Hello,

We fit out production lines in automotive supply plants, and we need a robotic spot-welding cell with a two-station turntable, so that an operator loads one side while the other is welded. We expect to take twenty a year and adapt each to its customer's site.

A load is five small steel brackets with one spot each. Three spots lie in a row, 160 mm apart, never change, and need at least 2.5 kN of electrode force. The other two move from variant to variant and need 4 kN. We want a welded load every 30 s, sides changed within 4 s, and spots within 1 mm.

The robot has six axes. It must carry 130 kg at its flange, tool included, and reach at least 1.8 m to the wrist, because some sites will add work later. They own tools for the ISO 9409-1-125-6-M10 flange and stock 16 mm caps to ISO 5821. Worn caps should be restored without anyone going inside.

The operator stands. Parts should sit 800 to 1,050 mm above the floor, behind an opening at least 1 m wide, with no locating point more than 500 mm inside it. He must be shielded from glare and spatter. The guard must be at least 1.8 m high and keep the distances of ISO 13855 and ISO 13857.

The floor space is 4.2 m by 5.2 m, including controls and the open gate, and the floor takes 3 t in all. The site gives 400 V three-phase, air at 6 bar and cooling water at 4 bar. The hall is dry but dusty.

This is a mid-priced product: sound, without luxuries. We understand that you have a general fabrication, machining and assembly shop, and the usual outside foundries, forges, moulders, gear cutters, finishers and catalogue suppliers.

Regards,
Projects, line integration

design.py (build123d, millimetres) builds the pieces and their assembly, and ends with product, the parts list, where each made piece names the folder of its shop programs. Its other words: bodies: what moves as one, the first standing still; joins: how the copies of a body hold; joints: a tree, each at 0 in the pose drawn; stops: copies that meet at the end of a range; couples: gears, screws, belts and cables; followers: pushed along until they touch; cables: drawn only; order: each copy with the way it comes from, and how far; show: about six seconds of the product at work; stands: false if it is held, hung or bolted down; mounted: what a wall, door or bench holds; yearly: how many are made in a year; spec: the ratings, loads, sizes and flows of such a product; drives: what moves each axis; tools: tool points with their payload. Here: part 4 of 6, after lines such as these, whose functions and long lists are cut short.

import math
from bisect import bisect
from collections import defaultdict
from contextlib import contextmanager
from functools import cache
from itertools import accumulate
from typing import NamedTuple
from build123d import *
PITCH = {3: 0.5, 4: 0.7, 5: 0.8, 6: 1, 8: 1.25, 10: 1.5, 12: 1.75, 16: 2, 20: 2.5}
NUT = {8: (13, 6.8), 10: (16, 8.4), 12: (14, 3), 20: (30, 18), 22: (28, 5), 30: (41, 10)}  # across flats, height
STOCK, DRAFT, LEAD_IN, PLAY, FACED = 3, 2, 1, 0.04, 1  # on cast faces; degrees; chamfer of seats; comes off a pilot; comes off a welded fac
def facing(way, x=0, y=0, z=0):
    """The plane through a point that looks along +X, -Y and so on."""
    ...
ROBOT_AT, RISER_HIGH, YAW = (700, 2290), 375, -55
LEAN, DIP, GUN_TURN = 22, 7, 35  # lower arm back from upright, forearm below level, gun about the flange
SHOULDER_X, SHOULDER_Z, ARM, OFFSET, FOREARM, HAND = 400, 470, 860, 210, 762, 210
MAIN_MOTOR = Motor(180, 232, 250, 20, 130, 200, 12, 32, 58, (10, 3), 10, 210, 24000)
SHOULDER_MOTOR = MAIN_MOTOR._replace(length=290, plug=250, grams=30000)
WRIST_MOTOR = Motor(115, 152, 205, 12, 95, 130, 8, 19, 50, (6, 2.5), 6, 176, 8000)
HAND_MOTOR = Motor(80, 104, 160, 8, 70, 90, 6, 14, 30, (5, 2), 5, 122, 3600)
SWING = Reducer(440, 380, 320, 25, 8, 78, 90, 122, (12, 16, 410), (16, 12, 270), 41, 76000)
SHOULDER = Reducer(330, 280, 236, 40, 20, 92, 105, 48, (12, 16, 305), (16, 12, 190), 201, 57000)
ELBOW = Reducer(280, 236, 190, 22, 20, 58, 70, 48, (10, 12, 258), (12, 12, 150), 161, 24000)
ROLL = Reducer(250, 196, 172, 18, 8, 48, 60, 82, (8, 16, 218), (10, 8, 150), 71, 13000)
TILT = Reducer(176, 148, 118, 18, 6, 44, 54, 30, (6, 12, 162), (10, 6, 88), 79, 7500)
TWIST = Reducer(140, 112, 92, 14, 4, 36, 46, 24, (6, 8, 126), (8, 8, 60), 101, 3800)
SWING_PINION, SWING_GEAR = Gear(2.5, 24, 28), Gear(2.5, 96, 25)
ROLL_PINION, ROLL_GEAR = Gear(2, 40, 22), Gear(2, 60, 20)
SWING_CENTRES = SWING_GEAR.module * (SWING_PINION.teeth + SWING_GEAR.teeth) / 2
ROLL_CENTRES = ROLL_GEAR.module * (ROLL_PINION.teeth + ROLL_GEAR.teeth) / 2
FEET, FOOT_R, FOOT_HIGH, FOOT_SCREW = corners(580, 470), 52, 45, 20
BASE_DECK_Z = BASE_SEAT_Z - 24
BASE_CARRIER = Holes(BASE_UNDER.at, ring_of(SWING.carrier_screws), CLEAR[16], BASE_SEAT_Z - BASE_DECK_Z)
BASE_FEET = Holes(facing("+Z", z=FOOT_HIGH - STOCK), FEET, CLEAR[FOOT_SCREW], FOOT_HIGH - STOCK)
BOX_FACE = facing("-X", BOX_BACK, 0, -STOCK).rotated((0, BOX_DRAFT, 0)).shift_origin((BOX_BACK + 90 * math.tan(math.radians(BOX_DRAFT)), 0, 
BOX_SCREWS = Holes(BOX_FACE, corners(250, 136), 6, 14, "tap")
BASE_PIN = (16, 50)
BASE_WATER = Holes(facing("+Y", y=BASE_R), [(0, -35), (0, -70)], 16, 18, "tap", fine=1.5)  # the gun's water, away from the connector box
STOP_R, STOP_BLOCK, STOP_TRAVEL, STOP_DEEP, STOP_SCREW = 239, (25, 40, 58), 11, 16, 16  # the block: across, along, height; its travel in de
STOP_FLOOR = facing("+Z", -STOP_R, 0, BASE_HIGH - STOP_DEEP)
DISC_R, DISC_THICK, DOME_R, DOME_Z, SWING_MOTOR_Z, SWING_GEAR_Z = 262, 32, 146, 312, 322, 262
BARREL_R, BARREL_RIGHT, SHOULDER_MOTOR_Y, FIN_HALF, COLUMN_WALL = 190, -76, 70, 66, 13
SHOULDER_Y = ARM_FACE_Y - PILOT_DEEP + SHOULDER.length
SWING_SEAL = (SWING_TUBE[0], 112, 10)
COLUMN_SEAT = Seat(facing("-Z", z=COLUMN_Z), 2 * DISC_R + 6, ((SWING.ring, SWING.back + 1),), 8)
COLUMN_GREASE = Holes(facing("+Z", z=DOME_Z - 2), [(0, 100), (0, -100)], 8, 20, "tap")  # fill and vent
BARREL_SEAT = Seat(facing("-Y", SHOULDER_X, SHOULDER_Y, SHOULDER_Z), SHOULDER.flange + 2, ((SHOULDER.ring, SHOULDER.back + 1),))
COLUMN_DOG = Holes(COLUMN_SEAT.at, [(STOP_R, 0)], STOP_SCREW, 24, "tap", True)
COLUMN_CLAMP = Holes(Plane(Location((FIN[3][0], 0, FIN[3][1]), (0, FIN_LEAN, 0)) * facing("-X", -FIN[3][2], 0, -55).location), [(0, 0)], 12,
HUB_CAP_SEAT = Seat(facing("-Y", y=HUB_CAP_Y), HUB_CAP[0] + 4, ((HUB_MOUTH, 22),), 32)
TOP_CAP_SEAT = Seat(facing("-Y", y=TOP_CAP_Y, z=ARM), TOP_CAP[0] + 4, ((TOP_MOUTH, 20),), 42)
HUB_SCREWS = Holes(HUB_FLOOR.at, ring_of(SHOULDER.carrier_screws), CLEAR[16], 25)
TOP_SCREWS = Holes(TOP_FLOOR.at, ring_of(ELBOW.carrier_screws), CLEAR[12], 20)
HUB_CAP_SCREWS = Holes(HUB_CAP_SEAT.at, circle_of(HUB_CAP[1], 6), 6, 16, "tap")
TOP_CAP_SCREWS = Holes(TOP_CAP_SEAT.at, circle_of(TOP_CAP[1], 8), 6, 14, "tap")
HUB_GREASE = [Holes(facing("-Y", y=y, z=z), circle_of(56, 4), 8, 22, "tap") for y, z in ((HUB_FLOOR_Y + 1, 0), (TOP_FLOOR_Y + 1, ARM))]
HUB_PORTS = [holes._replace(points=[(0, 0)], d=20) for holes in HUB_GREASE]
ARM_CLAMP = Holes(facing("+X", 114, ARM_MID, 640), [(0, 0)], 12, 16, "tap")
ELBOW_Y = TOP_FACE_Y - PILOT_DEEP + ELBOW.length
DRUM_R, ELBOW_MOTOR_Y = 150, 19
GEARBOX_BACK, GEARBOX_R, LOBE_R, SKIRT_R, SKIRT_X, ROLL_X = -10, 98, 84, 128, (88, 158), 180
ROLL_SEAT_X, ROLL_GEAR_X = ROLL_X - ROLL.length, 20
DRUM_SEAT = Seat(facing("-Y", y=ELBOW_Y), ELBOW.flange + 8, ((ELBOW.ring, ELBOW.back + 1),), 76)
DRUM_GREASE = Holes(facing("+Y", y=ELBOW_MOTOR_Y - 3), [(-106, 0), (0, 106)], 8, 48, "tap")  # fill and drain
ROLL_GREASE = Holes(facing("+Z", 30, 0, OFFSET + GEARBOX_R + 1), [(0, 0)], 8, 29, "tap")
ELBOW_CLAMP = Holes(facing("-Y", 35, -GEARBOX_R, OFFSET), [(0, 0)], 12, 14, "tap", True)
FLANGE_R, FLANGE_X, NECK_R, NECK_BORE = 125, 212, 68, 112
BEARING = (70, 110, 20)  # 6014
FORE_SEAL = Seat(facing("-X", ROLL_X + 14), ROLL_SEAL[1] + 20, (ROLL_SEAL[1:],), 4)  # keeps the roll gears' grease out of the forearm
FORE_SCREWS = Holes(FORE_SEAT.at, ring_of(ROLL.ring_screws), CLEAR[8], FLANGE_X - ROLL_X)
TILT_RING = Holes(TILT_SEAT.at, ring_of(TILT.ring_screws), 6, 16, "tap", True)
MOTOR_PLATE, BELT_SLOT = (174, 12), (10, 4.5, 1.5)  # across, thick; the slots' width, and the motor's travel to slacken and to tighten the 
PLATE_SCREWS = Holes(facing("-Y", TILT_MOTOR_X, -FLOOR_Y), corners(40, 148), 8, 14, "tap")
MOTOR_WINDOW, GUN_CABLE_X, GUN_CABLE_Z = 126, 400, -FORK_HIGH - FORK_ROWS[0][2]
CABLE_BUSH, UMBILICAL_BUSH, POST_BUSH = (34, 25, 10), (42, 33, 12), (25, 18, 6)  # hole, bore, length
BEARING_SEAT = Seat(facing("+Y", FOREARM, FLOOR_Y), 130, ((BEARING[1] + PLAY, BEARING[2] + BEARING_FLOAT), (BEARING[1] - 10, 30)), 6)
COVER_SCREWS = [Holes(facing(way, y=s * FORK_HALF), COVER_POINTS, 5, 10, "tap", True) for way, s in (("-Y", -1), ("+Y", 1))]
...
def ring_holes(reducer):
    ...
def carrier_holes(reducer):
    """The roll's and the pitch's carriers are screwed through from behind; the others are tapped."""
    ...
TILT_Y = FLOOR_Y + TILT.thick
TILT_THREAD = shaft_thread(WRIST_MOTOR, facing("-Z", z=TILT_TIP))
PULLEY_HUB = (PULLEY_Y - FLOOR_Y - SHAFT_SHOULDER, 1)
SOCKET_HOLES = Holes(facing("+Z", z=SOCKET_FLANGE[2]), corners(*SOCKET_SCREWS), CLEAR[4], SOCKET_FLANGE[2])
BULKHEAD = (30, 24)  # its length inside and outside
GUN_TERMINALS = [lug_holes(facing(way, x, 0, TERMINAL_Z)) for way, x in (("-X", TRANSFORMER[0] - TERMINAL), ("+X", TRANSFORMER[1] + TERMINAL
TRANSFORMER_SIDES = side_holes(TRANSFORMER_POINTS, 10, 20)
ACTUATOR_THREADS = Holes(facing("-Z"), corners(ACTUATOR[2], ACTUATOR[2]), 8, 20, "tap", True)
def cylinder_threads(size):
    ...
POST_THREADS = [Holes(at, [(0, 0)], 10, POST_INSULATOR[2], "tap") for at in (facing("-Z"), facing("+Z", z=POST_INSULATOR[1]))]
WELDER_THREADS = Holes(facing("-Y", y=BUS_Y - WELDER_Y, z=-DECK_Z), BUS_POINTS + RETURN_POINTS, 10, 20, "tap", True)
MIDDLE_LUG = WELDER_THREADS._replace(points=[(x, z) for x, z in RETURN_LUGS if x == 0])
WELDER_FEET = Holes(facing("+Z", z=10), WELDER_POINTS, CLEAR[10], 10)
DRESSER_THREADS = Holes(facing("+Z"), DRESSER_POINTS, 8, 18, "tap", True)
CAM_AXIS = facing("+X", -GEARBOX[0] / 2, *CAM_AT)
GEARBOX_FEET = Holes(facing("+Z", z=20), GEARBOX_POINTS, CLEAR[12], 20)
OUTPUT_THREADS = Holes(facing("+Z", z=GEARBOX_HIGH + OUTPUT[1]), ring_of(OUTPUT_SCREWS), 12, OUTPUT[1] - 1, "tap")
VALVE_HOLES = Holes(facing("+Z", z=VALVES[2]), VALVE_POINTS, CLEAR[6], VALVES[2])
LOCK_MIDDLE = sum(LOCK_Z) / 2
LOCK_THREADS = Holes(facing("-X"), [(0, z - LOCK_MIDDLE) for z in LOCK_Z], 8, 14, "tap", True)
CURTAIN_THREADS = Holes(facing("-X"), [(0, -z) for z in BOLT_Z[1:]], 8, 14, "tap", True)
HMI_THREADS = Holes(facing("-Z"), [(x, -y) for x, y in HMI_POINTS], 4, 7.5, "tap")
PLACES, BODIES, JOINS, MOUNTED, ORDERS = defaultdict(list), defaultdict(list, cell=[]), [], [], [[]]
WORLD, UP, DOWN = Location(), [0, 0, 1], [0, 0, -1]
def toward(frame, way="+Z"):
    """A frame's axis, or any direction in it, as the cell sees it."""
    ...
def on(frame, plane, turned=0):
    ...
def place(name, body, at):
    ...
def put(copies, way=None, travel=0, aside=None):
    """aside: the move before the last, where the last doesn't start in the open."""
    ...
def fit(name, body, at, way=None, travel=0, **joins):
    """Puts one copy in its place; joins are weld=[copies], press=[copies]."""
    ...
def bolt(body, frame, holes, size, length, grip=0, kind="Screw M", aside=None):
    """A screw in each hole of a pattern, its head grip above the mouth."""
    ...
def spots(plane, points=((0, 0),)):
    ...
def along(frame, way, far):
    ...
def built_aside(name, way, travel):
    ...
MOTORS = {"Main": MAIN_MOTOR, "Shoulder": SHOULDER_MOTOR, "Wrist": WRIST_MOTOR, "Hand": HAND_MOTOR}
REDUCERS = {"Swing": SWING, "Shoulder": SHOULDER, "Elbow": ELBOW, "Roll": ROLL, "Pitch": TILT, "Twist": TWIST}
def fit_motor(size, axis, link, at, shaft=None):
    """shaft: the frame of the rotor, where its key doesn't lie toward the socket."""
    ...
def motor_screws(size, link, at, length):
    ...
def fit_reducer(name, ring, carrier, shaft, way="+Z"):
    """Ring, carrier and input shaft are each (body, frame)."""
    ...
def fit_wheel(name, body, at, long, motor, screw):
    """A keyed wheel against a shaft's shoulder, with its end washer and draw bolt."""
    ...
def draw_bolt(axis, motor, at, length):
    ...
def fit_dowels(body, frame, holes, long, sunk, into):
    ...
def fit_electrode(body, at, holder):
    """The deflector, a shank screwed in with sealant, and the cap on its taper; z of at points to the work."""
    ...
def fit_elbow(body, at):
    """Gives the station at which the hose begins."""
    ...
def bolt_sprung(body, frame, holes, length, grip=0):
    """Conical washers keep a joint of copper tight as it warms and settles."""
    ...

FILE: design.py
def fit_shunt_end(body, at, length=30, nuts=False):
    """Gives the station at which the shunt's leaves begin."""
    fit("Shunt end", body, at, toward(at), 12)
    bolt_sprung(body, at, spots(facing("+Z"), LUG_POINTS), length, LUG[2])
    for name, behind in (("Conical washer", 0), ("Nut M10", DISC_SPRING[2])) * nuts:
        put([place(name, body, on(at, facing("-Z", x, y, -BUS_THICK - behind))) for x, y in LUG_POINTS], toward(at, "-Z"), 20)
    return body, at, (0, -LUG[1] / 2, LUG[2] / 2)


RAM_CAPS, RAM_SHUNTS, RAM_WATER = {}, {}, {}


def fit_rod_end(name, body, shoulder, high):
    """A block on its insulating bush, set and clocked on the rod's end by the lock nut."""
    top = shoulder * Pos(0, 0, -ROD_END)
    fit("Rod nut", body, top * Pos(0, 0, ROD_COLLAR[1]), toward(top, "-Z"), ROD[2])
    fit("Rod insulator", body, top, toward(top, "-Z"), ROD_ENGAGED + 5)
    return fit(name, body, top * Pos(0, 0, -high), toward(top, "-Z"), ROD_BUSH[2] + 5), top * Pos(0, 0, -high)


def fit_ram(body, shoulder, shunt_turn):
    holder, at = fit_rod_end("Electrode holder", body, shoulder, HOLDER[3])
    RAM_WATER[body], RAM_SHUNTS[body] = [fit_elbow(body, on(at, port.at, 180)) for port in WATER_PORTS], fit_shunt_end(body, on(at, RAM_LUG.at, shunt_turn))
    RAM_CAPS[body] = fit_electrode(body, on(at, facing("-Z")), holder)


def bolt_insulated(body, frame, holes, length, grip=0):
    """M10 screws that touch only what they are screwed into."""
    at = on(frame, holes.at.offset(grip))
    put([place("Insulating bush", body, at * Pos(x, y)) for x, y in holes.points], toward(at), BUSH[1] + 2)
    bolt(body, frame, holes, 10, length, grip + BUSH[3])


def fit_plugs(name, body, frame, holes, sunk=0, travel=15):
    at = on(frame, holes.at.offset(-sunk))
    put([place(name, body, at * Pos(x, y)) for x, y in holes.points], toward(at), travel)


def fit_earth(body, at, aside=None):
    """Gives the station at which the earth wire begins."""
    fit("Toothed washer M8", body, at, UP, 5)  # bites through paint and oxide
    at *= Pos(0, 0, TOOTHED_WASHER[2])
    fit("Earth terminal", body, at, UP, 5)
    bolt(body, at, spots(facing("+Z", z=WASHER[2])), 8, 12, aside=aside)
    return body, at, (28, 0, 4), "+X"


# ---------------------------------------------------------------- riser
AT_RISER = Location((*ROBOT_AT, 0), (0, 0, YAW))
floor = fit("Riser floor", "cell", AT_RISER)
drum = fit("Riser drum", "cell", AT_RISER * Pos(0, 0, RISER_FLOOR), UP, 20, weld=[floor])
ribs = [fit("Riser rib", "cell", on(AT_RISER * Rot(0, 0, 360 * (k + 0.5) / RIB_COUNT), facing("-Y", RISER_DRUM / 2, RISER_RIB / 2, RISER_FLOOR)), UP, RISER_HIGH, weld=[floor, drum]) for k in range(RIB_COUNT)]

at = AT_RISER * Pos(0, 0, RISER_HIGH - RISER_TOP)
fit_dowels("cell", at, RISER_PINS, BASE_PIN[1], RISER_TOP - 4, fit("Riser top", "cell", at, UP, 20, weld=[drum, *ribs]))
RISER_WIRE = fit_earth("cell", AT_RISER * Location((*RISER_EARTH, RISER_HIGH), (0, 0, 90)))
MOUNTED.append(floor)  # riser, press, dresser, guard and pedestal are anchored on site through the holes in their feet; the anchors are left out

# ---------------------------------------------------------------- arm
AT_BASE = AT_RISER * Pos(0, 0, RISER_HIGH)
AT_ARM = AT_BASE * Location((SHOULDER_X, 0, SHOULDER_Z), (0, -LEAN, 0))
AT_ELBOW = AT_ARM * Location((0, 0, ARM), (0, LEAN + DIP, 0))
AT_FOREARM = AT_ELBOW * Pos(0, 0, OFFSET)
AT_WRIST = AT_FOREARM * Location((FOREARM, 0, 0), (0, 90 - DIP, 0))
AT_GUN = Location((AT_WRIST * Pos(HAND, 0, 0)).position, (0, 0, YAW + GUN_TURN))
AT_PLATE = on(AT_BASE, BOX_FACE)
AT_BOARD = on(AT_PLATE, facing("-Z", BOARD_X, 0, PLATE_SIZE[2] - STANDOFF))
MOTOR_FACES = {"Shoulder": SHOULDER_Y - SHOULDER_MOTOR_Y, "Elbow": ELBOW_Y - ELBOW_MOTOR_Y, "Twist": -ADAPTER[1] - ADAPTER[2]}
TWIST_X = NOSE_X + ADAPTER[2]

with built_aside("base and column", UP, 60):
    fit("Column", "column", AT_BASE)
    at = on(AT_BASE, COLUMN_SEAT.at)
    with built_aside("swing reducer", DOWN, 100):
        fit_reducer("Swing", ("column", at), ("cell", at), ("swing input", at))
        fit("Swing gear", "swing input", AT_BASE * Pos(0, 0, SWING_GEAR_Z), UP, 30, press=["Swing reducer input-1"])
    bolt("column", at, ring_holes(SWING), 12, 40)
    DOG = bolt("column", AT_BASE, COLUMN_DOG, STOP_SCREW, 20)[0]
    with built_aside("base", DOWN, 220):
        base = fit("Base", "cell", AT_BASE)
        fit("Swing tube", "cell", AT_BASE * Pos(0, 0, BASE_DECK_Z), DOWN, 330, press=[base])
        swing_stop = fit("Swing stop", "swing stop", on(AT_BASE, STOP_FLOOR), UP, STOP_DEEP + 2)
        fit_plugs("Water bulkhead", "cell", AT_BASE, BASE_WATER, travel=BULKHEAD[0] + 2)
    bolt("cell", AT_BASE, BASE_CARRIER, 16, 50)
bolt("cell", AT_BASE, BASE_FEET, FOOT_SCREW, 70)
fit("Lip seal", "column", AT_BASE * Pos(0, 0, DOME_Z - SWING_SEAL[2]), UP, 20, press=["Column-1"])
fit_plugs("Grease plug", "column", AT_BASE, COLUMN_GREASE, 2)
AT_RING = on(AT_BASE, COLUMN_CLAMP.at, 90)
fit("Hose clamp", "column", AT_RING, toward(AT_RING), 20)

with built_aside("connector plate", toward(AT_PLATE), 40):
    plate_copy = fit("Connector plate", "cell", AT_PLATE)
    for x, y in STANDOFF_POINTS:
        fit("Standoff", "cell", on(AT_PLATE, facing("-Z", x, y, PLATE_SIZE[2])), toward(AT_PLATE), STANDOFF + 2, press=[plate_copy])
    fit_plugs("Release button", "cell", AT_PLATE, spots(facing("+Z", z=PLATE_SIZE[2]), RELEASE_POINTS), travel=25)
    fit_plugs("Release nut", "cell", AT_PLATE, spots(facing("-Z"), RELEASE_POINTS), travel=20)
    for x in SOCKET_X:
        at = AT_PLATE * Pos(x, 0, PLATE_SIZE[2])
        fit("Weld socket" if x == SOCKET_X[-1] else "Motor socket", "cell", at, toward(at), SOCKET_INSERT + 2)
        bolt("cell", at, SOCKET_HOLES, 4, 10)
    fit("Brake board", "cell", AT_BOARD, toward(AT_BOARD), 20)
    bolt("cell", AT_BOARD, spots(facing("+Z", z=BOARD_SIZE[2]), BOARD_POINTS), 3, 6)
bolt("cell", AT_BASE, BOX_SCREWS, 6, 12, PLATE_SIZE[2])

at = on(AT_BASE, facing("-Z", -SWING_CENTRES, 0, SWING_MOTOR_Z))
with built_aside("swing motor", UP, 100):
    shaft = at * Rot(0, 0, 180 / SWING_PINION.teeth)
    fit_motor("Main", "swing", "column", at * Rot(0, 0, 90), shaft)
    fit_wheel("Swing pinion", "swing rotor", shaft * Pos(0, 0, SHAFT_SHOULDER), pinion_length(MAIN_MOTOR), MAIN_MOTOR, 25)
motor_screws("Main", "column", at, 35)

at, motor_at = on(AT_BASE, BARREL_SEAT.at), on(AT_BASE, facing("-Y", SHOULDER_X, SHOULDER_MOTOR_Y, SHOULDER_Z), 180)
fit_reducer("Shoulder", ("column", at), ("lower arm", on(AT_ARM, facing("-Y", y=SHOULDER_Y))), ("shoulder rotor", at * Rot(0, 0, 180)))
bolt("column", at, ring_holes(SHOULDER), 12, 60)
fit_motor("Shoulder", "shoulder", "column", motor_at)
motor_screws("Shoulder", "column", motor_at, 35)
draw_bolt("shoulder", SHOULDER_MOTOR, motor_at, 30)
fit("Lower arm", "lower arm", AT_ARM, toward(AT_ARM, "-Y"), 40)
bolt("lower arm", AT_ARM, HUB_SCREWS, 16, 50)
fit_plugs("Grease plug", "lower arm", AT_ARM, HUB_GREASE[0])
fit_plugs("Port plug", "lower arm", AT_ARM, HUB_PORTS[0])
fit("Shoulder cap", "lower arm", on(AT_ARM, HUB_CAP_SEAT.at), toward(AT_ARM, "-Y"), 50)
bolt("lower arm", AT_ARM, HUB_CAP_SCREWS, 6, 16, CAP_THICK)

with built_aside("elbow", toward(AT_ARM, "+Y"), 40):
    housing = fit("Elbow housing", "elbow", AT_ELBOW)
    at, motor_at = on(AT_ELBOW, DRUM_SEAT.at), on(AT_ELBOW, facing("-Y", y=ELBOW_MOTOR_Y), 180)
    fit_reducer("Elbow", ("elbow", at), ("lower arm", on(AT_ARM, facing("-Y", y=ELBOW_Y, z=ARM))), ("elbow rotor", at * Rot(0, 0, 180)))
    bolt("elbow", at, ring_holes(ELBOW), 10, 40)
    fit_motor("Main", "elbow", "elbow", motor_at)
    motor_screws("Main", "elbow", motor_at, 35)
    draw_bolt("elbow", MAIN_MOTOR, motor_at, 30)
    fit_plugs("Grease plug", "elbow", AT_ELBOW, DRUM_GREASE)
    fit_plugs("Grease plug", "elbow", AT_ELBOW, ROLL_GREASE, 2)
    at = on(AT_FOREARM, facing("-X", ROLL_X))
    with built_aside("roll reducer", toward(AT_FOREARM, "+X"), 160):
        fit_reducer("Roll", ("forearm", at), ("elbow", at), ("roll input", at))
        fit("Roll gear", "roll input", on(AT_FOREARM, facing("+X", ROLL_GEAR_X)), toward(at), 30, press=["Roll reducer input-1"])
    bolt("elbow", at, carrier_holes(ROLL), 10, 60)
    fit("Roll tube", "elbow", on(AT_FOREARM, facing("+X", GEARBOX_BACK)), toward(at), 235, press=[housing])
    motor_at = on(AT_FOREARM, facing("+X", GEARBOX_BACK, ROLL_CENTRES))
    with built_aside("roll motor", toward(at), 80):
        shaft = motor_at * Rot(0, 0, 180 / ROLL_PINION.teeth)
        fit_motor("Wrist", "roll", "elbow", motor_at * Rot(0, 0, -90), shaft)
        fit_wheel("Roll pinion", "roll rotor", shaft * Pos(0, 0, SHAFT_SHOULDER), pinion_length(WRIST_MOTOR), WRIST_MOTOR, 18)
    motor_screws("Wrist", "elbow", motor_at, 22)
bolt("lower arm", AT_ARM, TOP_SCREWS, 12, 40)
fit_plugs("Grease plug", "lower arm", AT_ARM, HUB_GREASE[1])
fit_plugs("Port plug", "lower arm", AT_ARM, HUB_PORTS[1])
at = on(AT_ARM, TOP_CAP_SEAT.at)
fit("Elbow cap", "lower arm", at, toward(at), 60)
bolt("lower arm", AT_ARM, TOP_CAP_SCREWS, 6, 16, CAP_THICK)
fit_plugs("Grease plug", "lower arm", at, TOP_CAP_PLUGS, -2)
fit("Hose clamp", "lower arm", on(AT_ARM, ARM_CLAMP.at, 90), toward(AT_ARM, "+X"), 20)
fit("Hose clamp", "elbow", on(AT_ELBOW, ELBOW_CLAMP.at), toward(AT_ARM, "-Y"), 20)

with built_aside("forearm", toward(AT_FOREARM, "+X"), 40):
    forearm = fit("Forearm", "forearm", AT_FOREARM)
    fit("Roll seal", "forearm", on(AT_FOREARM, facing("+X", FORE_SEAL.at.origin.X)), toward(AT_FOREARM, "-X"), 30, press=[forearm])
    fit("Umbilical bush", "forearm", on(AT_FOREARM, facing("-Z", GUN_CABLE_X, 0, GUN_CABLE_Z)), toward(AT_FOREARM, "-Z"), 20, press=[forearm])
    fit("Wrist lid", "forearm", on(AT_FOREARM, SLOT_LID_SCREWS.at), toward(AT_FOREARM, "+X"), 300)
    bolt("forearm", AT_FOREARM, SLOT_LID_SCREWS, 4, 10, WRIST_LID[2])
for y, z in FORE_SCREWS.points:
    bolt("forearm", AT_FOREARM, spots(facing("+X", FLANGE_X), [(y, z)]), 8, 45, aside=along(AT_FOREARM, (0, y, z), 150))
with built_aside("wrist", toward(AT_FOREARM, "+X"), 260):
    fit("Wrist body", "wrist", AT_WRIST)
    at, motor_at, flange_at = on(AT_WRIST, facing("+X", TWIST_X)), on(AT_WRIST, facing("+X", NOSE_X - ADAPTER[1])), on(AT_GUN, facing("-Z", z=HAND - TWIST_X), -GUN_CLOCK)
    with built_aside("hand motor", DOWN, 180):
        fit("Nose adapter", "wrist", on(AT_WRIST, WRIST_NOSE.at))
        for holes in TWIST_GREASE:
            fit_plugs("Grease plug", "wrist", on(AT_WRIST, WRIST_NOSE.at), holes)
        fit_motor("Hand", "twist", "wrist", motor_at)
        motor_screws("Hand", "wrist", motor_at, 20)
    fit_reducer("Twist", ("wrist", at), ("flange", flange_at), ("twist rotor", at))
    bolt("wrist", at, ring_holes(TWIST), 6, 40)
    draw_bolt("twist", HAND_MOTOR, motor_at, 20)
    flange_at *= Pos(0, 0, TWIST.length - TOOL_SPIGOT)
    fit("Tool flange", "flange", flange_at, DOWN, 20)
    bolt("flange", flange_at, TOOL_HOLES[0], 8, 20)
    fit_plugs("Port plug", "flange", flange_at, TOOL_PORT, -4)
    fit("Wrist lid", "wrist", on(AT_WRIST, WRIST_LID_SCREWS.at), UP, 10)
    bolt("wrist", AT_WRIST, WRIST_LID_SCREWS, 4, 10, WRIST_LID[2])

RIGHT, LEFT = toward(AT_FOREARM, "-Y"), toward(AT_FOREARM, "+Y")
at, wheel_at = on(AT_FOREARM, facing("+Y", FOREARM, -TILT_Y)), on(AT_FOREARM, facing("-Y", FOREARM, 1 - PULLEY_Y))
carrier_at = on(AT_WRIST, facing("+Y", y=-TILT_Y))
fit_reducer("Pitch", ("forearm", at), ("wrist", carrier_at), ("pitch input", at), "-Z")
bolt("wrist", carrier_at, carrier_holes(TILT), 10, 60)
with built_aside("input cover", RIGHT, 60):
    at = on(AT_FOREARM, facing("-Y", FOREARM, -TILT_Y))
    cover = fit("Input cover", "forearm", at)
    fit("Input seal", "forearm", at * Pos(0, 0, INPUT_COVER - INPUT_SEAL[2]), RIGHT, 10, press=[cover])
    fit_plugs("Grease plug", "forearm", at, PITCH_GREASE, -4)
bolt("forearm", AT_FOREARM, TILT_RING, 6, 45, TILT.thick + INPUT_COVER)
at, bearing_at = on(AT_WRIST, WRIST_TRUNNION.at), on(AT_FOREARM, BEARING_SEAT.at.offset(-BEARING[2]))
with built_aside("trunnion", LEFT, 90):
    trunnion = fit("Trunnion", "wrist", at)
    rings = put([place("Bearing outer ring", "forearm", bearing_at), place("Bearing inner ring", "wrist", bearing_at)], RIGHT, TRUNNION_LONG + 2)
    JOINS.append([rings[1], trunnion, "press"])
bolt("wrist", at, TRUNNION_HOLES, 6, 60)
at = on(AT_FOREARM, PLATE_SCREWS.at)
with built_aside("pitch motor", RIGHT, 260):
    fit("Motor plate", "forearm", at)
    fit_motor("Wrist", "pitch", "forearm", at * Rot(0, 0, 180))
    motor_screws("Wrist", "forearm", at, 22)
    fit_wheel("Motor pulley", "pitch rotor", at * Location((0, 0, SHAFT_SHOULDER), (0, 0, 180)), PULLEY_HUB[0] + PULLEY_WIDE, WRIST_MOTOR, 25)
put([place("Washer M8", "forearm", at * Pos(x, y, MOTOR_PLATE[1])) for x, y in PLATE_SCREWS.points], RIGHT, 40)
bolt("forearm", AT_FOREARM, PLATE_SCREWS, 8, 25, MOTOR_PLATE[1] + WASHER[2])
fit_wheel("Reducer pulley", "pitch input", wheel_at, PULLEY_HUB[1] + PULLEY_WIDE, WRIST_MOTOR, 18)
ORDERS[-1].append({"put": [place("Belt", "forearm", on(AT_FOREARM, SIDE.offset(PULLEY_Y + (PULLEY_WIDE - BELT_WIDE) / 2)))], "in_place": "wound"})
for holes in COVER_SCREWS:
    at = on(AT_FOREARM, holes.at)
    fit("Side cover", "forearm", at, toward(at), 40)
    bolt("forearm", at, COVER_HOLES, 5, 16)

# ---------------------------------------------------------------- gun
with built_aside("gun head", DOWN, 30):
    fit("Gun head", "flange", AT_GUN)
    fit("Dowel", "flange", AT_GUN * Pos(*GUN_DOWEL_AT[0], -INSULATOR - 11), UP, 20)
    fit("Gun insulator", "flange", AT_GUN * Pos(0, 0, -INSULATOR), UP, 20)
bolt_insulated("flange", AT_GUN, spots(facing("-Z", z=GUN_HEAD_BOX[4]), GUN_POINTS), 55)
with built_aside("gun", DOWN, 120):
    fit("Gun transformer", "flange", AT_GUN)
    STRAP, GUN_SHUNT = (fit_shunt_end("flange", on(AT_GUN, holes.at, 180)) for holes in GUN_TERMINALS)
    for k, side in enumerate((-1, 1)):
        out, pad_at, plate_at = toward(AT_GUN, (0, side, 0)), *(on(AT_GUN, facing("-Y", y=side * y + k * thick)) for y, thick in ((HOLDER_HALF, CHEEK_PAD.thick), (GUN_HALF, GUN_PLATE)))
        with built_aside(f"gun side {k + 1}", out, 30):
            fit("Gun plate", "flange", plate_at)
            fit("Holder insulator", "flange", pad_at, toward(AT_GUN, (0, -side, 0)), 10)
        bolt("flange", AT_GUN, TRANSFORMER_SIDES[k], 10, 25, GUN_PLATE)
        if k == 0:
            with built_aside("fixed arm", DOWN, 90):
                holder = fit("Arm holder", "flange", AT_GUN)
                fixed_arm = fit("Fixed arm", "flange", AT_GUN, DOWN, 70, clamp=[holder])
                fit_dowels("flange", AT_GUN, ARM_KEYHOLE, *ARM_KEY, holder)
                bolt("flange", AT_GUN, HOLDER_PINCH[0], 10, 80)
                ARM_WATER = [fit_elbow("flange", on(AT_GUN, port.at, turned)) for port, turned in zip(ARM_PORTS, (180, 90))]
                fit_plugs("Water plug", "flange", AT_GUN, ARM_PORTS[2])
                FIXED_CAP, ARM_STRAP = fit_electrode("flange", on(AT_GUN, ARM_SEATS[0].at), fixed_arm), fit_shunt_end("flange", on(AT_GUN, HOLDER_LUG.at))
        bolt_insulated("flange", AT_GUN, HOLDER_SIDES[k], 45, CHEEK_PAD.thick + GUN_PLATE)
    AT_ACTUATOR = AT_GUN * Pos(ELECTRODE_X, 0, BRACKET_Z)
    with built_aside("actuator", toward(AT_GUN, "+X"), 200):
        fit("Actuator bracket", "flange", AT_GUN)
        put([place("Gun actuator", "flange", AT_ACTUATOR), place("Gun actuator rod", "gun rod", AT_ACTUATOR)], UP, 110)
        bolt("flange", AT_ACTUATOR, ACTUATOR_THREADS, 8, 40, BRACKET[1])
        fit_ram("gun rod", AT_ACTUATOR * Pos(0, 0, -GUN_ROD_OUT), 0)
    for holes in BRACKET_SIDES:
        bolt("flange", AT_GUN, holes, 8, 25, GUN_PLATE)
for holes in GUN_HEAD_SIDES:
    bolt("flange", AT_GUN, holes, 8, 25, GUN_PLATE)

# ---------------------------------------------------------------- press and turntable
AT_TABLE = Location((*TABLE_AT, 0), (0, 0, TABLE_TURN))
AT_GEARBOX, AT_HUB = AT_TABLE * Pos(0, 0, DECK_Z), AT_TABLE * Pos(0, 0, HUB_Z)
FRONT = toward(AT_TABLE, "-Y")

with built_aside("press and turntable", [0, -1, 0], 900):
    deck = fit("Press deck", "cell", AT_TABLE * Pos(0, 0, DECK_Z - DECK_THICK))
    cheeks = [fit("Press cheek", "cell", on(AT_TABLE, facing("+X", x)), toward(AT_TABLE, way), 30, weld=[deck]) for x, way in ((CHEEK_X, "+X"), (-CHEEK_X - CHEEK_THICK, "-X"))]
    fit("Press beam", "cell", AT_TABLE * Pos(0, STATION_Y, BEAM_Z), FRONT, 420, weld=cheeks)
    AT_ANVIL, AT_HOOD = AT_TABLE * Pos(-ANVIL_BAR.long / 2, STATION_Y, ANVIL_TOP - ANVIL[1] / 2), on(AT_TABLE, facing("+X", -CHEEK_X))
    fit("Anvil", "cell", AT_ANVIL, UP, 30, weld=cheeks)
    AT_STAY = AT_TABLE * Location((-CHEEK_X, BUS_Y + POST_INSULATOR[1] + STAY[0] / 2, SHUNT_Z))
    fit("Bus stay", "cell", AT_STAY, toward(AT_TABLE, "+Y"), 240, weld=cheeks)
    fit("Press hood", "cell", AT_HOOD, UP, 420, weld=cheeks)
    for y in OUTRIGGER_Y:
        fit("Outrigger", "cell", AT_TABLE * Pos(-OUTRIGGER[0] / 2, y, SILL_Z - OUTRIGGER[2] / 2), DOWN, 20, weld=cheeks)
    for y in OUTRIGGER_Y:
        put([place("Nut M20", "cell", AT_TABLE * Pos(x, y, SILL_Z - OUTRIGGER[2] - NUT[20][1])) for x in (-FOOT_X, FOOT_X)], DOWN, 10)
        MOUNTED += put([place("Levelling foot", "cell", AT_TABLE * Pos(x, y)) for x in (-FOOT_X, FOOT_X)], DOWN, 70)
    PRESS_WIRE = fit_earth("cell", AT_TABLE * Location((*DECK_EARTH, DECK_Z), (0, 0, 90)), along(AT_TABLE, (0, 1, 0.5), 130))
    fit_dowels("cell", AT_TABLE * Pos(0, 0, DECK_Z - DECK_THICK), DECK_DOWELS, TABLE_PIN, DECK_THICK, deck)
    AT_WELDER, AT_BUS, FROM_BEHIND = AT_TABLE * Pos(0, WELDER_Y, DECK_Z), on(AT_TABLE, facing("-Y", y=BUS_Y)), along(AT_TABLE, "+Y", 520)
    with built_aside("press transformer", toward(AT_TABLE, "+Y"), 300):
        fit("Press transformer", "cell", AT_WELDER)
        fit("Return bar", "cell", AT_BUS, FRONT, 20)
        bolt_sprung("cell", AT_BUS, spots(facing("+Z"), RETURN_POINTS), 30, BUS_THICK)
        RETURN_SHUNTS = [fit_shunt_end("cell", AT_BUS * Pos(x, RETURN_Z, BUS_THICK), 40, x != 0) for x in STATIONS]
    bolt("cell", AT_WELDER, WELDER_FEET, 10, 25, aside=FROM_BEHIND)
    put([place("Post insulator", "cell", AT_BUS * Pos(x, z, -POST_INSULATOR[1])) for x, z in STAY_POINTS], FRONT, 80)
    bolt("cell", AT_STAY, STAY_BAR.holes[0], 10, 30)
    with built_aside("bus bar", FRONT, 60):
        fit("Bus bar", "cell", AT_BUS)
        BUS_SHUNTS = [fit_shunt_end("cell", AT_BUS * Pos(x, SHUNT_Z, BUS_THICK), 40, True) for x in STATIONS]
    for points, length in ((BUS_POINTS, 30), (STAY_POINTS, 25)):
        bolt_sprung("cell", AT_BUS, spots(facing("+Z"), points), length, BUS_THICK)
    HEADS, BACKUPS = [AT_TABLE * Pos(x, STATION_Y, CYLINDER_Z) for x in STATIONS], [on(AT_TABLE, facing("-Z", x, STATION_Y, BACKUP_Z)) for x in STATIONS]
    for k, (at, below) in enumerate(zip(HEADS, BACKUPS), 1):
        with built_aside(f"head {k}", DOWN, 40):
            put([place("Press cylinder", "cell", at), place("Press cylinder rod", f"head {k}", at)])
            fit_ram(f"head {k}", at * Location((0, 0, -PRESS_ROD_OUT), (0, 0, -90)), 180)
        bolt("cell", at, cylinder_threads(CYLINDER), 10, 35, BEAM_SIZE[1], aside=FROM_BEHIND)
        with built_aside(f"back-up {k}", UP, 40):
            put([place("Back-up cylinder", "cell", below), place("Back-up cylinder rod", f"back-up {k}", below)])
            _, at = fit_rod_end("Contact shoe", f"back-up {k}", below * Location((0, 0, -PRESS_ROD_OUT), (0, 0, 90)), SHOE[3])
            RAM_SHUNTS[f"back-up {k}"] = fit_shunt_end(f"back-up {k}", on(at, SHOE_LUG.at))
        bolt("cell", below, cylinder_threads(BACKUP), 10, 45, ANVIL[1])
    fit("Hood cover", "cell", on(AT_HOOD, HOOD_FACE), FRONT, 10)
    bolt("cell", AT_HOOD, HOOD_THREADS, 4, 10, HOOD_COVER[2])
    AT_PRESS_VALVES = AT_TABLE * Pos(PRESS_VALVES_AT[0], STATION_Y + PRESS_VALVES_AT[1], BEAM_Z + BEAM_SIZE[1])
    fit("Valve island", "cell", AT_PRESS_VALVES, toward(AT_TABLE, "+Y"), 420)
    bolt("cell", AT_PRESS_VALVES, VALVE_HOLES, 6, 50, aside=FROM_BEHIND)

    at = on(AT_GEARBOX, CAM_AXIS)
    put([place("Table gearbox", "cell", AT_GEARBOX), place("Table gearbox turret", "table", AT_GEARBOX), place("Table gearbox cam", "table rotor", at)], UP, 40)
    bolt("cell", AT_GEARBOX, GEARBOX_FEET, 12, 35)
    fit_motor("Main", "table", "cell", at)
    motor_screws("Main", "cell", at, 40)
    draw_bolt("table", MAIN_MOTOR, at, 30)
    HUB_TOP = HUB_FLOOR_SIZE[2] + HUB_HIGH
    with built_aside("hub", UP, 60):
        hub_floor, shelves = fit("Hub floor", "table", AT_HUB), []
        sides = [fit("Hub side", "table", on(AT_HUB, facing("+X", x - HUB_WALL / 2, 0, HUB_FLOOR_SIZE[2])), UP, 20, weld=[hub_floor]) for x in (-HUB_SIDE_X, HUB_SIDE_X)]
        fit("Hub bridge", "table", AT_HUB * Pos(0, 0, HUB_TOP), UP, 20, weld=sides)
        for half in (AT_HUB, AT_HUB * Rot(0, 0, 180)):
            end = fit("Hub end", "table", on(half, facing("-Y", 0, HUB_WALL - HUB_HALF[1], HUB_FLOOR_SIZE[2])), toward(half, "-Y"), 100, weld=[hub_floor, *sides])
            shelves.append(fit("Hub shelf", "table", half * Pos(0, 0, HUB_TOP), UP, 20, weld=[end]))
        for half, shelf in zip((AT_HUB, AT_HUB * Rot(0, 0, 180)), shelves):
            fit_dowels("table", half * Pos(0, 0, HUB_TOP), SHELF_PINS, TABLE_PIN, HUB_SHELF[1], shelf)
            put([place("Jack post", "table", half * Pos(x, y, HUB_FLOOR_SIZE[2])) for x, y in SHELF_JACKS], toward(half, "-Y"), 80)
        bolt("table", AT_HUB, spots(facing("-Z"), JACK_POINTS), 12, 35)
    bolt("table", AT_GEARBOX, OUTPUT_THREADS, 12, 30, HUB_FLOOR_SIZE[2] - FACED)
    AT_VALVES = AT_HUB * Pos(0, 0, HUB_TOP + BRIDGE[1])
    fit("Valve island", "table", AT_VALVES, UP, 20)
    bolt("table", AT_VALVES, VALVE_HOLES, 6, 50)
    CLAMPS, STEMS, LOWER_CAPS, LOWER_SPOUTS, TABLE_WIRES = [], [], [], [], []
    for turned in (0, 180):
        at = Location((*TABLE_AT, TABLE_TOP - TABLE_THICK), (0, 0, turned))
        with built_aside(f"table plate at {turned}", UP, 30):
            fit("Table plate", "table", at)
            TABLE_WIRES.append(fit_earth("table", at * Location((*TABLE_EARTH, TABLE_THICK), (0, 0, 90))))
            for seat in PRESS_FIXTURES + ARM_FIXTURES:
                base_at, shut = at * Pos(0, 0, TABLE_THICK) * seat, seat in ARM_FIXTURES
                top = base_at * Pos(0, 0, FIXTURE[2])
                CLAMPS.append((top * Pos(0, CLAMP_Y, 0), shut))
                with built_aside(f"fixture {len(CLAMPS)}", UP, 50):
                    fixture = fit("Fixture base", "table", base_at)
                    fit_dowels("table", base_at, FIXTURE_REAMED[0], FIXTURE_PIN[1], FIXTURE[2], fixture)
                    with built_aside(f"rest {len(CLAMPS)}", UP, 20):
                        rest_at = top * Pos(0, REST_Y[shut])
                        rest = fit("Rest", "table", rest_at)
                        for holes in (REST_DOWELS, REST_PINS):
                            fit_dowels("table", rest_at, holes, *REST_PIN[1:], rest)
                    bolt("table", base_at, REST_SCREWS[shut], 6, 16)
                    put([place("Nest", "table", top * Pos(x, y)) for x, y in NEST_POINTS], UP, 10)
                    arm_at = CLAMPS[-1][0] * Location((0, *CLAMP_PIVOT), (0 if shut else -CLAMP_SWING, 0, 0))
                    put([place("Power clamp", "table", CLAMPS[-1][0]), place("Power clamp arm", f"clamp {len(CLAMPS)}", arm_at)], UP, 20)
                    bolt("table", base_at, BLOCK_SCREWS, 6, 16)
                bolt("table", base_at, FIXTURE_HOLES, 8, 25)
                if not shut:
                    with built_aside(f"lower electrode {len(STEMS) + 1}", UP, LOWER_STEM[2] + 5):
                        post_at = top * Pos(0, POST_Y)
                        STEMS.append(fit("Lower electrode", "table", post_at))
                        LOWER_SPOUTS.append([fit_elbow("table", on(post_at, port.at, way)) for port, way in zip(LOWER_WATER, (180, 0))])
                        LOWER_CAPS.append(fit_electrode("table", on(post_at, LOWER_TOP), STEMS[-1]))
                    fit("Stem nut", "table", on(base_at, facing("-Z", 0, POST_Y, -TABLE_THICK)), DOWN, 30)
        for points, length in ((TABLE_SCREWS[:2], 55), (TABLE_SCREWS[2:], 35)):
            bolt("table", at, spots(facing("+Z", z=TABLE_THICK), points), 12, length)

# ---------------------------------------------------------------- tip dresser
AT_DRESSER = Location((*DRESSER_AT, 0))
HALF_POST = DRESSER_POST[0] / 2


def upright(frame, x, y, z, turned=0):
    """Stands a bar up; unturned, its wide holes look along the frame's x."""
    return frame * Location((x, y, z), (0, 0, turned)) * Plane((0, 0, 0), x_dir=(0, 0, 1), z_dir=(0, 1, 0)).location


with built_aside("dresser", UP, 30):
    foot = fit("Dresser base", "cell", AT_DRESSER)
    post = fit("Dresser post", "cell", upright(AT_DRESSER, 0, 0, DRESSER_FOOT[2]), UP, 20, weld=[foot])
    for turned in (90, 180):
        side = AT_DRESSER * Rot(0, 0, turned)
        fit("Dresser gusset", "cell", on(side, facing("-Y", HALF_POST, DRESSER_GUSSET[2] / 2, DRESSER_FOOT[2])), toward(side, "+X"), 150, weld=[foot, post])
    AT_SHELF = AT_DRESSER * Pos(0, 0, DRESSER_Z)
    shelf = fit("Dresser shelf", "cell", AT_SHELF, [1, 0, 0], 20, weld=[post])
    fit("Dresser web", "cell", on(AT_SHELF, facing("-Y", HALF_POST, DRESSER_GUSSET[2] / 2, DRESSER_SHELF[2])), [1, 0, 0], 300, weld=[post, shelf])
    fit("Post plug 80", "cell", AT_DRESSER * Pos(0, 0, DRESSER_FOOT[2] + DRESSER_POST[2]), UP, 20, press=[post])
    fit("Tip dresser", "cell", AT_SHELF, DOWN, 20)
    bolt("cell", AT_SHELF, DRESSER_THREADS, 8, 25, DRESSER_SHELF[2])
    DRESSER_WIRE = fit_earth("cell", AT_DRESSER * Location((*DRESSER_EARTH, DRESSER_FOOT[2]), (0, 0, 90)))
MOUNTED.append(foot)

# ---------------------------------------------------------------- guard: along x of each panel, with the cell on its left
MESHES, OPEN_POSTS = {}, []


def fit_post(frame, x, high, turned, last, tab):
    """The foot's tongue lies beside the post, under the panel; a tab is a foot without one."""
    post = fit("Fence post" if high == FENCE_HIGH else "Low post", "cell", upright(frame, x, 0, FOOT[1], turned), UP, high + 10)
    MOUNTED.append(fit("Fence tab" if tab else "Fence foot", "cell", frame * Location((x, 0, FOOT[1] * last), (0, 180 * last, 0)), DOWN, 10, weld=[post]))
    OPEN_POSTS.append((frame * Pos(x, 0, high), post))
    return post


def plug_posts():
    """The plugs go in once a frame is welded and coated."""
    while OPEN_POSTS:
        at, post = OPEN_POSTS.pop(0)
        fit("Post plug 40", "cell", at, UP, 20, press=[post])


def fit_field(frame, start, wide, high, posts, body="cell", name=None, solid=False):
    """Two rails, and the mesh or a solid sheet, between two posts."""
    rails = [fit(name or f"Rail {wide}", body, frame * Pos(start, 0, z), toward(frame, "+Y"), 50, weld=posts) for z in (RAIL_Z + TUBE / 2, high - TUBE / 2)]
    tall = high - RAIL_Z - 2 * TUBE
    infill, at = f"Mesh {wide}x{tall}", frame * Pos(start + wide / 2, MESH_Y, RAIL_Z + TUBE + tall / 2)
    if solid:
        infill, at = f"Front sheet {wide}", on(at, SIDE)
    else:
        MESHES[infill] = wide, tall
    fit(infill, body, at, toward(frame, "+Y"), 30, weld=[*posts, *rails])
    return rails


def fit_panel(frame, start, wide, high=FENCE_HIGH, turned=(0, 180), tab=None, solid=False):
    posts = [fit_post(frame, start + x, high, turned[k], k, tab == k) for k, x in enumerate((TUBE / 2, wide - TUBE / 2))]
    fit_field(frame, start + TUBE, wide - 2 * TUBE, high, posts, solid=solid)
    return posts


SLEEVED = TUBE_WALL + SLEEVE[2]


def fit_sleeves(body, frame, holes):
    at = on(frame, holes.at.offset(TUBE_WALL))
    put([place("Sleeve", body, at * Pos(x, y)) for x, y in holes.points], toward(at), TUBE)


def bolt_to_post(body, frame, holes, length=50):
    """From behind the post, whose near wall lies on the holes' plane."""
    fit_sleeves(body, frame, holes)
    bolt(body, frame, holes, 8, length, SLEEVED)


def bolt_posts(frame, x, heights=BOLT_Z):
    """Bolts through the two posts that meet at x."""
    fit_sleeves("cell", frame, spots(facing("-X", x), [(0, -z) for z in heights]))
    bolt_to_post("cell", frame, spots(facing("+X", x), [(0, z) for z in heights]), 90)
    put([place("Nut M8", "cell", on(frame, facing("-X", x - SLEEVED, 0, z))) for z in heights], toward(frame, "-X"), 15)


FRONT_WALL, REAR_WALL = WORLD, Location((FENCE_WIDE, FENCE_DEEP, 0), (0, 0, 180))
RIGHT_WALL, LEFT_WALL = Location((FENCE_WIDE + TUBE / 2, -TUBE / 2, 0), (0, 0, 90)), Location((-TUBE / 2, FENCE_DEEP + TUBE / 2, 0), (0, 0, -90))
WINDOW_X = (WIDE - TUBE / 2, WIDE + WINDOW + TUBE / 2)
with built_aside("front", [0, -1, 0], 600):
    window_posts = fit_panel(FRONT_WALL, 0, WIDE, tab=0, solid=True)[1], fit_panel(FRONT_WALL, WIDE + WINDOW, NARROW, tab=1, solid=True)[0]
    WINGS = [Location((WINDOW_X[0], TUBE / 2, 0), (0, 0, WING_ANGLE)), Location((WINDOW_X[1], TUBE / 2, 0), (0, 0, 180 - WING_ANGLE))]
    MIDDLE = Location((sum(WINDOW_X) / 2 - SCREEN_WIDE / 2, TUBE / 2 + WING_Y, 0))
    rails = []
    for z in (SCREEN_Z + TUBE / 2, FENCE_HIGH - TUBE / 2):
        wings = [fit("Wing rail", "cell", wing * Location((0, 0, z), (flip, 0, 0)), [0, 1, 0], 30, weld=[post]) for wing, flip, post in zip(WINGS, (0, 180), window_posts)]
        rails += [*wings, fit("Screen rail", "cell", MIDDLE * Pos(0, 0, z), [0, 1, 0], 60, weld=wings)]
    for x in (0, SCREEN_WIDE):
        fit("Mullion", "cell", upright(MIDDLE, x, 0, SCREEN_Z + TUBE), [0, 1, 0], 60, weld=rails[2::3])
    plug_posts()
    for name, frame, long, way, side in (("Wing pane", WINGS[0], WING, "+Y", 1), ("Wing pane", WINGS[1], WING, "-Y", -1), ("Middle pane", MIDDLE, SCREEN_WIDE, "+Y", 1)):
        at = on(frame, facing(way, long / 2, side * TUBE / 2, (SCREEN_Z + FENCE_HIGH) / 2))
        fit(name, "cell", at, toward(at), 10)
        bolt("cell", at, spots(facing("+Z", z=PANE), (WING_PANE if long == WING else MIDDLE_PANE).cut[0][0]), 4.8, 13, kind="Tapping screw ")
with built_aside("sill", [0, -1, 0], 200):
    fit_panel(FRONT_WALL, WIDE, WINDOW, SILL_HIGH, tab=0, solid=True)
    plug_posts()
CURTAINS = [Location((WIDE, 0, 0)), Location((WIDE + WINDOW, 0, 0), (0, 0, 180))]
for x, at in zip((WIDE, WIDE + WINDOW), CURTAINS):
    bolt_posts(FRONT_WALL, x, BOLT_Z[:1])
    put([place("Light curtain", "cell", at), place("Light curtain window", "cell", at)], [0, -1, 0], 60)
    bolt_to_post("cell", at, CURTAIN_THREADS)

with built_aside("rear", [0, 1, 0], 200):
    hinge_post = fit_post(REAR_WALL, TUBE / 2, FENCE_HIGH, 0, 0, False)
    middle = fit_panel(REAR_WALL, TUBE + LINTEL, WINDOW, turned=(90, 180))
    lintel = fit("Lintel", "cell", REAR_WALL * Pos(TUBE, 0, FENCE_HIGH - TUBE / 2), [0, -1, 0], 50, weld=[hinge_post, middle[0]])
    last = fit_panel(REAR_WALL, FENCE_WIDE - NARROW, NARROW, tab=1)
    fit_field(REAR_WALL, FENCE_WIDE - NARROW - INFILL, INFILL, FENCE_HIGH, [middle[1], last[0]], name="Infill rail")
    for z in HINGE_Z:
        fit("Hinge pin half", "cell", Pos(*GATE_AT, z - HINGE[1]), [0, 1, 0], 20, weld=[hinge_post])
    plug_posts()
    AT_SWITCH = Location((FENCE_WIDE - LINTEL - 1.5 * TUBE, FENCE_DEEP + TUBE / 2, LOCK_MIDDLE), (0, 0, 90))
    fit("Gate switch", "cell", AT_SWITCH, [0, 1, 0], 20)
    bolt_to_post("cell", AT_SWITCH, LOCK_THREADS)
for side, wall, panels in (("right", RIGHT_WALL, (LONG, LONG, SHORT)), ("left", LEFT_WALL, (SHORT, LONG, LONG))):
    for k, (start, wide) in enumerate(zip(accumulate((0, *panels)), panels)):
        with built_aside(f"{side} panel {k + 1}", toward(wall, "-Y"), 200):
            corner = fit_panel(wall, start, wide, turned=(-90 if k == 0 else 0, -90 if k == 2 else 180))[1]
            plug_posts()
        if k:
            bolt_posts(wall, start)
    if side == "right":
        gate_stop = corner
for wall in (FRONT_WALL, REAR_WALL):
    for x in (0, FENCE_WIDE):
        bolt_posts(wall * Location((x, 0, 0), (0, 0, 0 if x else 180)), 0)

AT_HINGE = Location((*GATE_AT, 0), (0, 0, 180 - GATE_OPEN))
AT_GATE = AT_HINGE * Pos(HINGE[0] / 2, (HINGE[0] - TUBE) / 2, 0)
with built_aside("gate", UP, HINGE[1]):
    stiles = [fit("Gate stile", "gate", upright(AT_GATE, x, 0, RAIL_Z, 180), UP, FENCE_HIGH) for x in (TUBE / 2, NARROW - TUBE / 2)]
    gate_rails = fit_field(AT_GATE, TUBE, NARROW - 2 * TUBE, FENCE_HIGH, stiles, "gate")
    drop = BRACE[1] / math.sqrt(2)
    fit("Gate brace", "gate", on(AT_GATE, facing("-Y", TUBE + drop, -5, FENCE_HIGH - TUBE), 225), toward(AT_GATE, "-Y"), 40, weld=[stiles[0], gate_rails[1]])
    for z in HINGE_Z:
        fit("Hinge socket half", "gate", AT_HINGE * Location((0, 0, z), (0, 0, 90)), toward(AT_GATE, "-X"), 20, weld=[stiles[0]])
    for x, stile in zip((TUBE / 2, NARROW - TUBE / 2), stiles):
        fit("Post plug 40", "gate", AT_GATE * Pos(x, 0, FENCE_HIGH), UP, 20, press=[stile])
    at = AT_GATE * Pos(NARROW, 0, LOCK_MIDDLE)
    fit("Gate handle", "gate", at, toward(at, "+X"), 20)
    bolt_to_post("gate", at, LOCK_THREADS)

# ---------------------------------------------------------------- pedestal and cabinet
AT_PEDESTAL = Location((*PEDESTAL_AT, 0), (0, 0, PEDESTAL_TURN))
CONSOLE_Z = PEDESTAL_FOOT[1] + PEDESTAL_POST[2] + CONSOLE[1] / 2
AT_FACE = on(AT_PEDESTAL, facing("-Y", 0, -CONSOLE[2] / 2, CONSOLE_Z))
AT_CONSOLE = AT_FACE * Rot(0, 180, 0)
with built_aside("pedestal", UP, 30):
    foot = fit("Pedestal base", "cell", AT_PEDESTAL)
    post = fit("Pedestal post", "cell", upright(AT_PEDESTAL, 0, 0, PEDESTAL_FOOT[1]), UP, 20, weld=[foot])
    console = fit("Console", "cell", AT_CONSOLE, UP, 20, weld=[post])
    AT_OUTLET = on(AT_PEDESTAL, facing("+Y", 0, PEDESTAL_POST[0] / 2, PEDESTAL_FOOT[1] + POST_OUTLET))
    fit("Post bush", "cell", AT_OUTLET, toward(AT_OUTLET), 10, press=[post])
    fit("Cable bush", "cell", AT_PEDESTAL * Pos(0, 0, CONSOLE_Z - CONSOLE[1] / 2 + CONSOLE_SHEET), UP, 15, press=[console])
    put([place("Touch panel", "cell", AT_FACE), place("Touch screen", "cell", AT_FACE)], toward(AT_FACE), 50)
    JOINS.append(["Touch screen-1", "Touch panel-1", "glue"])
    bolt("cell", AT_FACE, HMI_THREADS, 4, 8, CONSOLE_SHEET)
    for x, parts in zip(BUTTON_X, (("Push button", "Push button cap"), ("Selector", "Selector knob"), ("Emergency stop", "Emergency stop head"))):
        put([place(name, "cell", AT_FACE * Pos(x, BUTTON_Z)) for name in parts], toward(AT_FACE), 50)
        fit("Button nut", "cell", on(AT_FACE, facing("-Z", x, BUTTON_Z, -CONSOLE_SHEET)), toward(AT_CONSOLE), 80)
    AT_BEACON = AT_PEDESTAL * Pos(BEACON_X, 0, CONSOLE_Z + CONSOLE[1] / 2)
    tiers = [place(name, "cell", AT_BEACON * Pos(0, 0, BEACON[1] + k * BEACON[2])) for k, name in enumerate(("Beacon green", "Beacon amber", "Beacon red", "Beacon cap"))]
    put([place("Beacon base", "cell", AT_BEACON), *tiers], UP, 20)
    fit("Button nut", "cell", on(AT_BEACON, facing("-Z", z=-CONSOLE_SHEET)), DOWN, 16)
    fit("Console lid", "cell", AT_FACE * Pos(0, 0, -CONSOLE[2]), toward(AT_CONSOLE), 30)
    for way, side in (("+X", 1), ("-X", -1)):
        bolt("cell", AT_CONSOLE, spots(facing(way, side * CONSOLE[0] / 2, 0, LID_SCREW_DEEP), [(y, 0) for y in LID_SCREW_Z]), 4.8, 13, kind="Tapping screw ")
MOUNTED += [foot, *(fit(name, "cell", Pos(*at), [0, 1, 0], 100) for name, at in (("Control cabinet", CABINET_AT), ("Supply unit", SUPPLY_AT)))]


# ================================================================ what each piece is made of, or bought as
RED, YELLOW, GREY, SLATE, OLIVE, BLACK = "#c8100e paint", "#b89a0a paint", "#b9b9c2 paint", "#8e8e9e paint", "#7d7a10 paint", "#1b1b1d paint"
IRON, CAST, ALU, STEEL, SHEET, GEARS = "ductile iron", "aluminium A356", "aluminium 6061-T6", "mild steel S235", "steel DC01", "case-hardening steel 16MnCr5"
MADE = [
    (IRON, RED, "Base", "Column", "Lower arm", "Elbow housing", "Wrist body"), (CAST, RED, "Forearm", "Side cover"), (ALU, RED, "Shoulder cap", "Elbow cap", "Nose adapter"),
    (GEARS, "steel", "Swing pinion", "Swing gear", "Roll pinion", "Roll gear"), ("steel C45", "blackened steel", "Swing stop", "Swing tube", "Roll tube", "Trunnion", "Tool flange", "Jack post", "Nest"),
    (SHEET, BLACK, "Connector plate", "Wrist lid"), ("FR4", "green plastic", "Brake board"), (STEEL, SLATE, "Riser floor", "Riser drum", "Riser rib", "Riser top"),
    (ALU, "aluminium", "Motor plate", "Input cover", "Gun head", "Actuator bracket", "Fixture base", "Rest"), (ALU, "tin", "Arm holder"), (ALU, "#6f6f74 paint", "Gun plate"), ("aluminium 5052-H32", "aluminium", "Table plate"),
    ("phenolic laminate", "#5a3a22 plastic", "Gun insulator", "Holder insulator", "Rod insulator"),
    ("copper", "copper", "Fixed arm", "Electrode holder", "Electrode shank", "Lower electrode", "Contact shoe", "Bus bar", "Return bar"),
    (STEEL, GREY, "Press cheek", "Press deck", "Press beam", "Press hood", "Hood cover", "Anvil", "Bus stay", "Outrigger"), (STEEL, OLIVE, "Hub floor", "Hub end", "Hub side", "Hub shelf", "Hub bridge"),
    (STEEL, YELLOW, "Fence post", "Low post", "Fence foot", "Fence tab", "Infill rail", "Lintel", "Gate stile", "Gate brace", "Wing rail", "Screen rail", "Mullion", *(f"Rail {wide - 2 * TUBE}" for wide in RAIL_BARS)),
    (SHEET, YELLOW, *(f"Front sheet {wide - 2 * TUBE}" for wide in FRONT_SHEETS)), ("PC", "clear #1f8a50", "Wing pane", "Middle pane"), (STEEL, SLATE, "Dresser base", "Dresser post", "Dresser gusset", "Dresser web", "Dresser shelf"),
    (STEEL, "#a9a9bd paint", "Pedestal base", "Pedestal post"), (SHEET, "#a9a9bd paint", "Console", "Console lid")]
PIECES = {name: {"folder": name.lower().replace(" ", "_"), "material": material, "finish": finish} for material, finish, *names in MADE for name in names}


def tapped(*patterns):
    ends = lambda holes, x, y: [[round(v, 3) for v in holes.at.from_local_coords((x, y, z))] for z in (0, -holes.depth)]
    return [{"male": False, "d": holes.d, "pitch": holes.pitch(), **dict(zip(("from", "to"), ends(holes, x, y)))} for holes in patterns if holes.kind == "tap" for x, y in holes.points]


def thread(d, start, end, male=True, fine=0):
    return [{"male": male, "d": d, "pitch": fine or PITCH.get(d, 1.5), "from": [0, 0, start], "to": [0, 0, end]}]


def buy(what, *parts):
    """Parts are (name, finish, grams[, threads])."""
    for name, finish, grams, *threads in parts:
        PIECES[name] = {"bought": what, "finish": finish, "grams": round(grams), **({"threads": threads[0]} if threads and threads[0] else {})}


PIECES.update({name: {"bought": name.replace("Screw", "ISO4762").replace("Pin", "ISO2338")} for name in PLACES if name.startswith(("Screw", "Pin"))})
PIECES.update({name: {"bought": what} for name, what in (("Tapping screw 4.8x13", "TAPPING 4.8x13"), ("Washer M8", "ISO7089 M8"), ("Rod nut", "ISO4035 M20x1.5"), ("Grease plug", "ISO4026 M8x10"), ("Nut M8", "ISO4032 M8"),
                                                         ("Nut M10", "ISO4032 M10"), ("Nut M20", "ISO4032 M20"), ("Standoff", f"STANDOFF M3x{STANDOFF}"))})
for name in ("Screw M6x16", "Screw M8x45"):
    PIECES[name]["finish"] = "zinc steel"
MOTOR_RATINGS = ("27 Nm at stall, 80 Nm peak, 4.5 kW at 3000 rpm, 4500 rpm most", "38 Nm at stall, 110 Nm peak, 6 kW at 3000 rpm, 4500 rpm most",
                 "7 Nm at stall, 22 Nm peak, 2.2 kW at 4500 rpm, 6000 rpm most", "3.7 Nm at stall, 11 Nm peak, 1.3 kW at 4500 rpm, 6000 rpm most")

for (size, motor), rating in zip(MOTORS.items(), MOTOR_RATINGS):
    buy(f"AC servo motor 400 V, {rating}, with 24 V brake and absolute encoder", (f"{size} motor stator", BLACK, 0.62 * motor.grams), (f"{size} motor brake", BLACK, 0.13 * motor.grams), (f"{size} motor encoder", "aluminium", 0.02 * motor.grams),
        (f"{size} motor cap", BLACK, 0.03 * motor.grams), (f"{size} motor rotor", "steel", 0.2 * motor.grams, tapped(shaft_thread(motor, facing("+Z", z=motor.reach)))))
for (name, reducer), shaft_grams in zip(REDUCERS.items(), (3400, 1300, 1000, 2800, 280, 100)):
    buy(f"cycloidal reducer {reducer.flange}, ratio {reducer.ratio}, with main bearings and seal", (f"{name} reducer ring", "#55565c paint", 0.33 * reducer.grams, tapped(ring_holes(reducer))),
        (f"{name} reducer carrier", "steel", 0.55 * reducer.grams, tapped(carrier_holes(reducer))), (f"{name} reducer input", "steel", shaft_grams, tapped(TILT_THREAD) * (reducer is TILT)),
        (f"{name} main bearing", "steel", 0.03 * reducer.grams), (f"{name} reducer seal", "black rubber", 0.005 * reducer.grams))
for size, (outside, thick) in END_WASHER.items():
    buy(f"shaft end washer {outside} x {thick} for M{size}", (f"End washer M{size}", "blackened steel", outside ** 2 * thick / 170))
for name, (wide, high) in MESHES.items():
    buy(f"welded steel wire mesh 40 x 40 x 4, edged, {wide} x {high}", (name, BLACK, wide * high / 200 + (wide + high) / 2))
    PIECES[name]["material"] = STEEL
buy("timing pulley AT5, 32 teeth, bored 19 with keyway", ("Motor pulley", "aluminium", 150))
buy("timing pulley AT5, 44 teeth, without flanges, bored 19 with keyway", ("Reducer pulley", "aluminium", 260))
buy("timing belt 25 AT5 730", ("Belt", "black rubber", 62))
buy("ball bearing 6014-2RS", ("Bearing outer ring", "steel", 260), ("Bearing inner ring", "steel", 350))
buy("rotary shaft seal 92 x 112 x 10 FKM", ("Lip seal", "black rubber", 45))
buy("rotary shaft seal 55 x 72 x 8 FKM", ("Roll seal", "black rubber", 22))
buy("rotary shaft seal 30 x 40 x 5 FKM", ("Input seal", "black rubber", 5))
buy("screw plug M20 with hexagon socket", ("Port plug", "blackened steel", 24, thread(20, 0, -12)))
BUSHES = {"Cable bush": CABLE_BUSH, "Umbilical bush": UMBILICAL_BUSH, "Post bush": POST_BUSH}
for name, (hole, bore_d, long) in BUSHES.items():
    buy(f"cable bush for a {hole} hole, bore {bore_d}", (name, "black rubber", hole * long / 40))
buy("ring terminal M8 for 16 mm2", ("Earth terminal", "zinc steel", 6))
buy("toothed lock washer DIN 6797 A 8.4", ("Toothed washer M8", "zinc steel", 1))
buy("spacer sleeve 13.5 x 8.5 x 38.5", ("Sleeve", "zinc steel", 26))
buy("insulating dowel pin 10 x 28, zirconia", ("Dowel", "white ceramic", 13))
buy("insulating bush for M10, glass-epoxy with a steel washer 28 x 3", ("Insulating bush", "#5a6a42 plastic", 18))
buy("pressed end of a laminated copper shunt 50 x 10", ("Shunt end", "copper", 230))
buy("conical spring washer DIN 6796 10", ("Conical washer", "zinc steel", 6))
buy("post insulator 40 high, polyester, M10 at both ends", ("Post insulator", "#8a2a1a plastic", 95, tapped(*POST_THREADS)))
buy("brass deflector tube 5 x 0.5 x 60", ("Deflector", "brass", 3))
buy("swivel push-in elbow M10 x 1 for hose 8", ("Water elbow", "brass", 22, thread(PORT[0], 0, -8, fine=PORT[1])))
buy("brass screw plug DIN 906 M10 x 1", ("Water plug", "brass", 4, thread(PORT[0], 0, -8, fine=PORT[1])))
buy("brass bulkhead union M16 x 1.5 with a self-sealing coupling, for hose 8", ("Water bulkhead", "brass", 70, thread(BASE_WATER.d, 0, -BASE_WATER.depth, fine=BASE_WATER.fine)))
buy("swivel guide ring 70 for conduit, stud M12", ("Hose clamp", "black plastic", 190, thread(12, 0, -12)))
buy("coded heavy-duty socket 16 B with plug, six modules: 40 A 690 V and screened signal", ("Motor socket", "zinc steel", 900))
buy("coded heavy-duty socket 16 B with plug, three contacts 200 A 1000 V for 25 mm2", ("Weld socket", "zinc steel", 1000))
buy("brass lock nut M30 x 1.5", ("Stem nut", "brass", 60, thread(LOWER_STEM[0], 0, NUT[LOWER_STEM[0]][1], False)))
buy("push button 12, momentary, IP65, 24 V 2 A", ("Release button", "black plastic", 6, thread(RELEASE[0], 0, -RELEASE[2], fine=RELEASE[1])))
buy("lock nut M12 x 0.75", ("Release nut", "zinc steel", 1, thread(RELEASE[0], 0, NUT[RELEASE[0]][1], False, RELEASE[1])))
buy("lock nut M22 x 1.5", ("Button nut", "black plastic", 3, thread(BUTTON_THREAD, 0, NUT[BUTTON_THREAD][1], False)))
buy("water-cooled MFDC welding transformer 130 kVA, 500 V 1000 Hz, with thermostat and earthing resistor", ("Gun transformer", "#4b4b50 paint", 30000, tapped(*TRANSFORMER_SIDES, *GUN_TERMINALS)))
buy("water-cooled MFDC welding transformer 180 kVA, 500 V 1000 Hz, with thermostat and earthing resistor", ("Press transformer", "#4b4b50 paint", 90000, tapped(WELDER_THREADS, MIDDLE_LUG)))
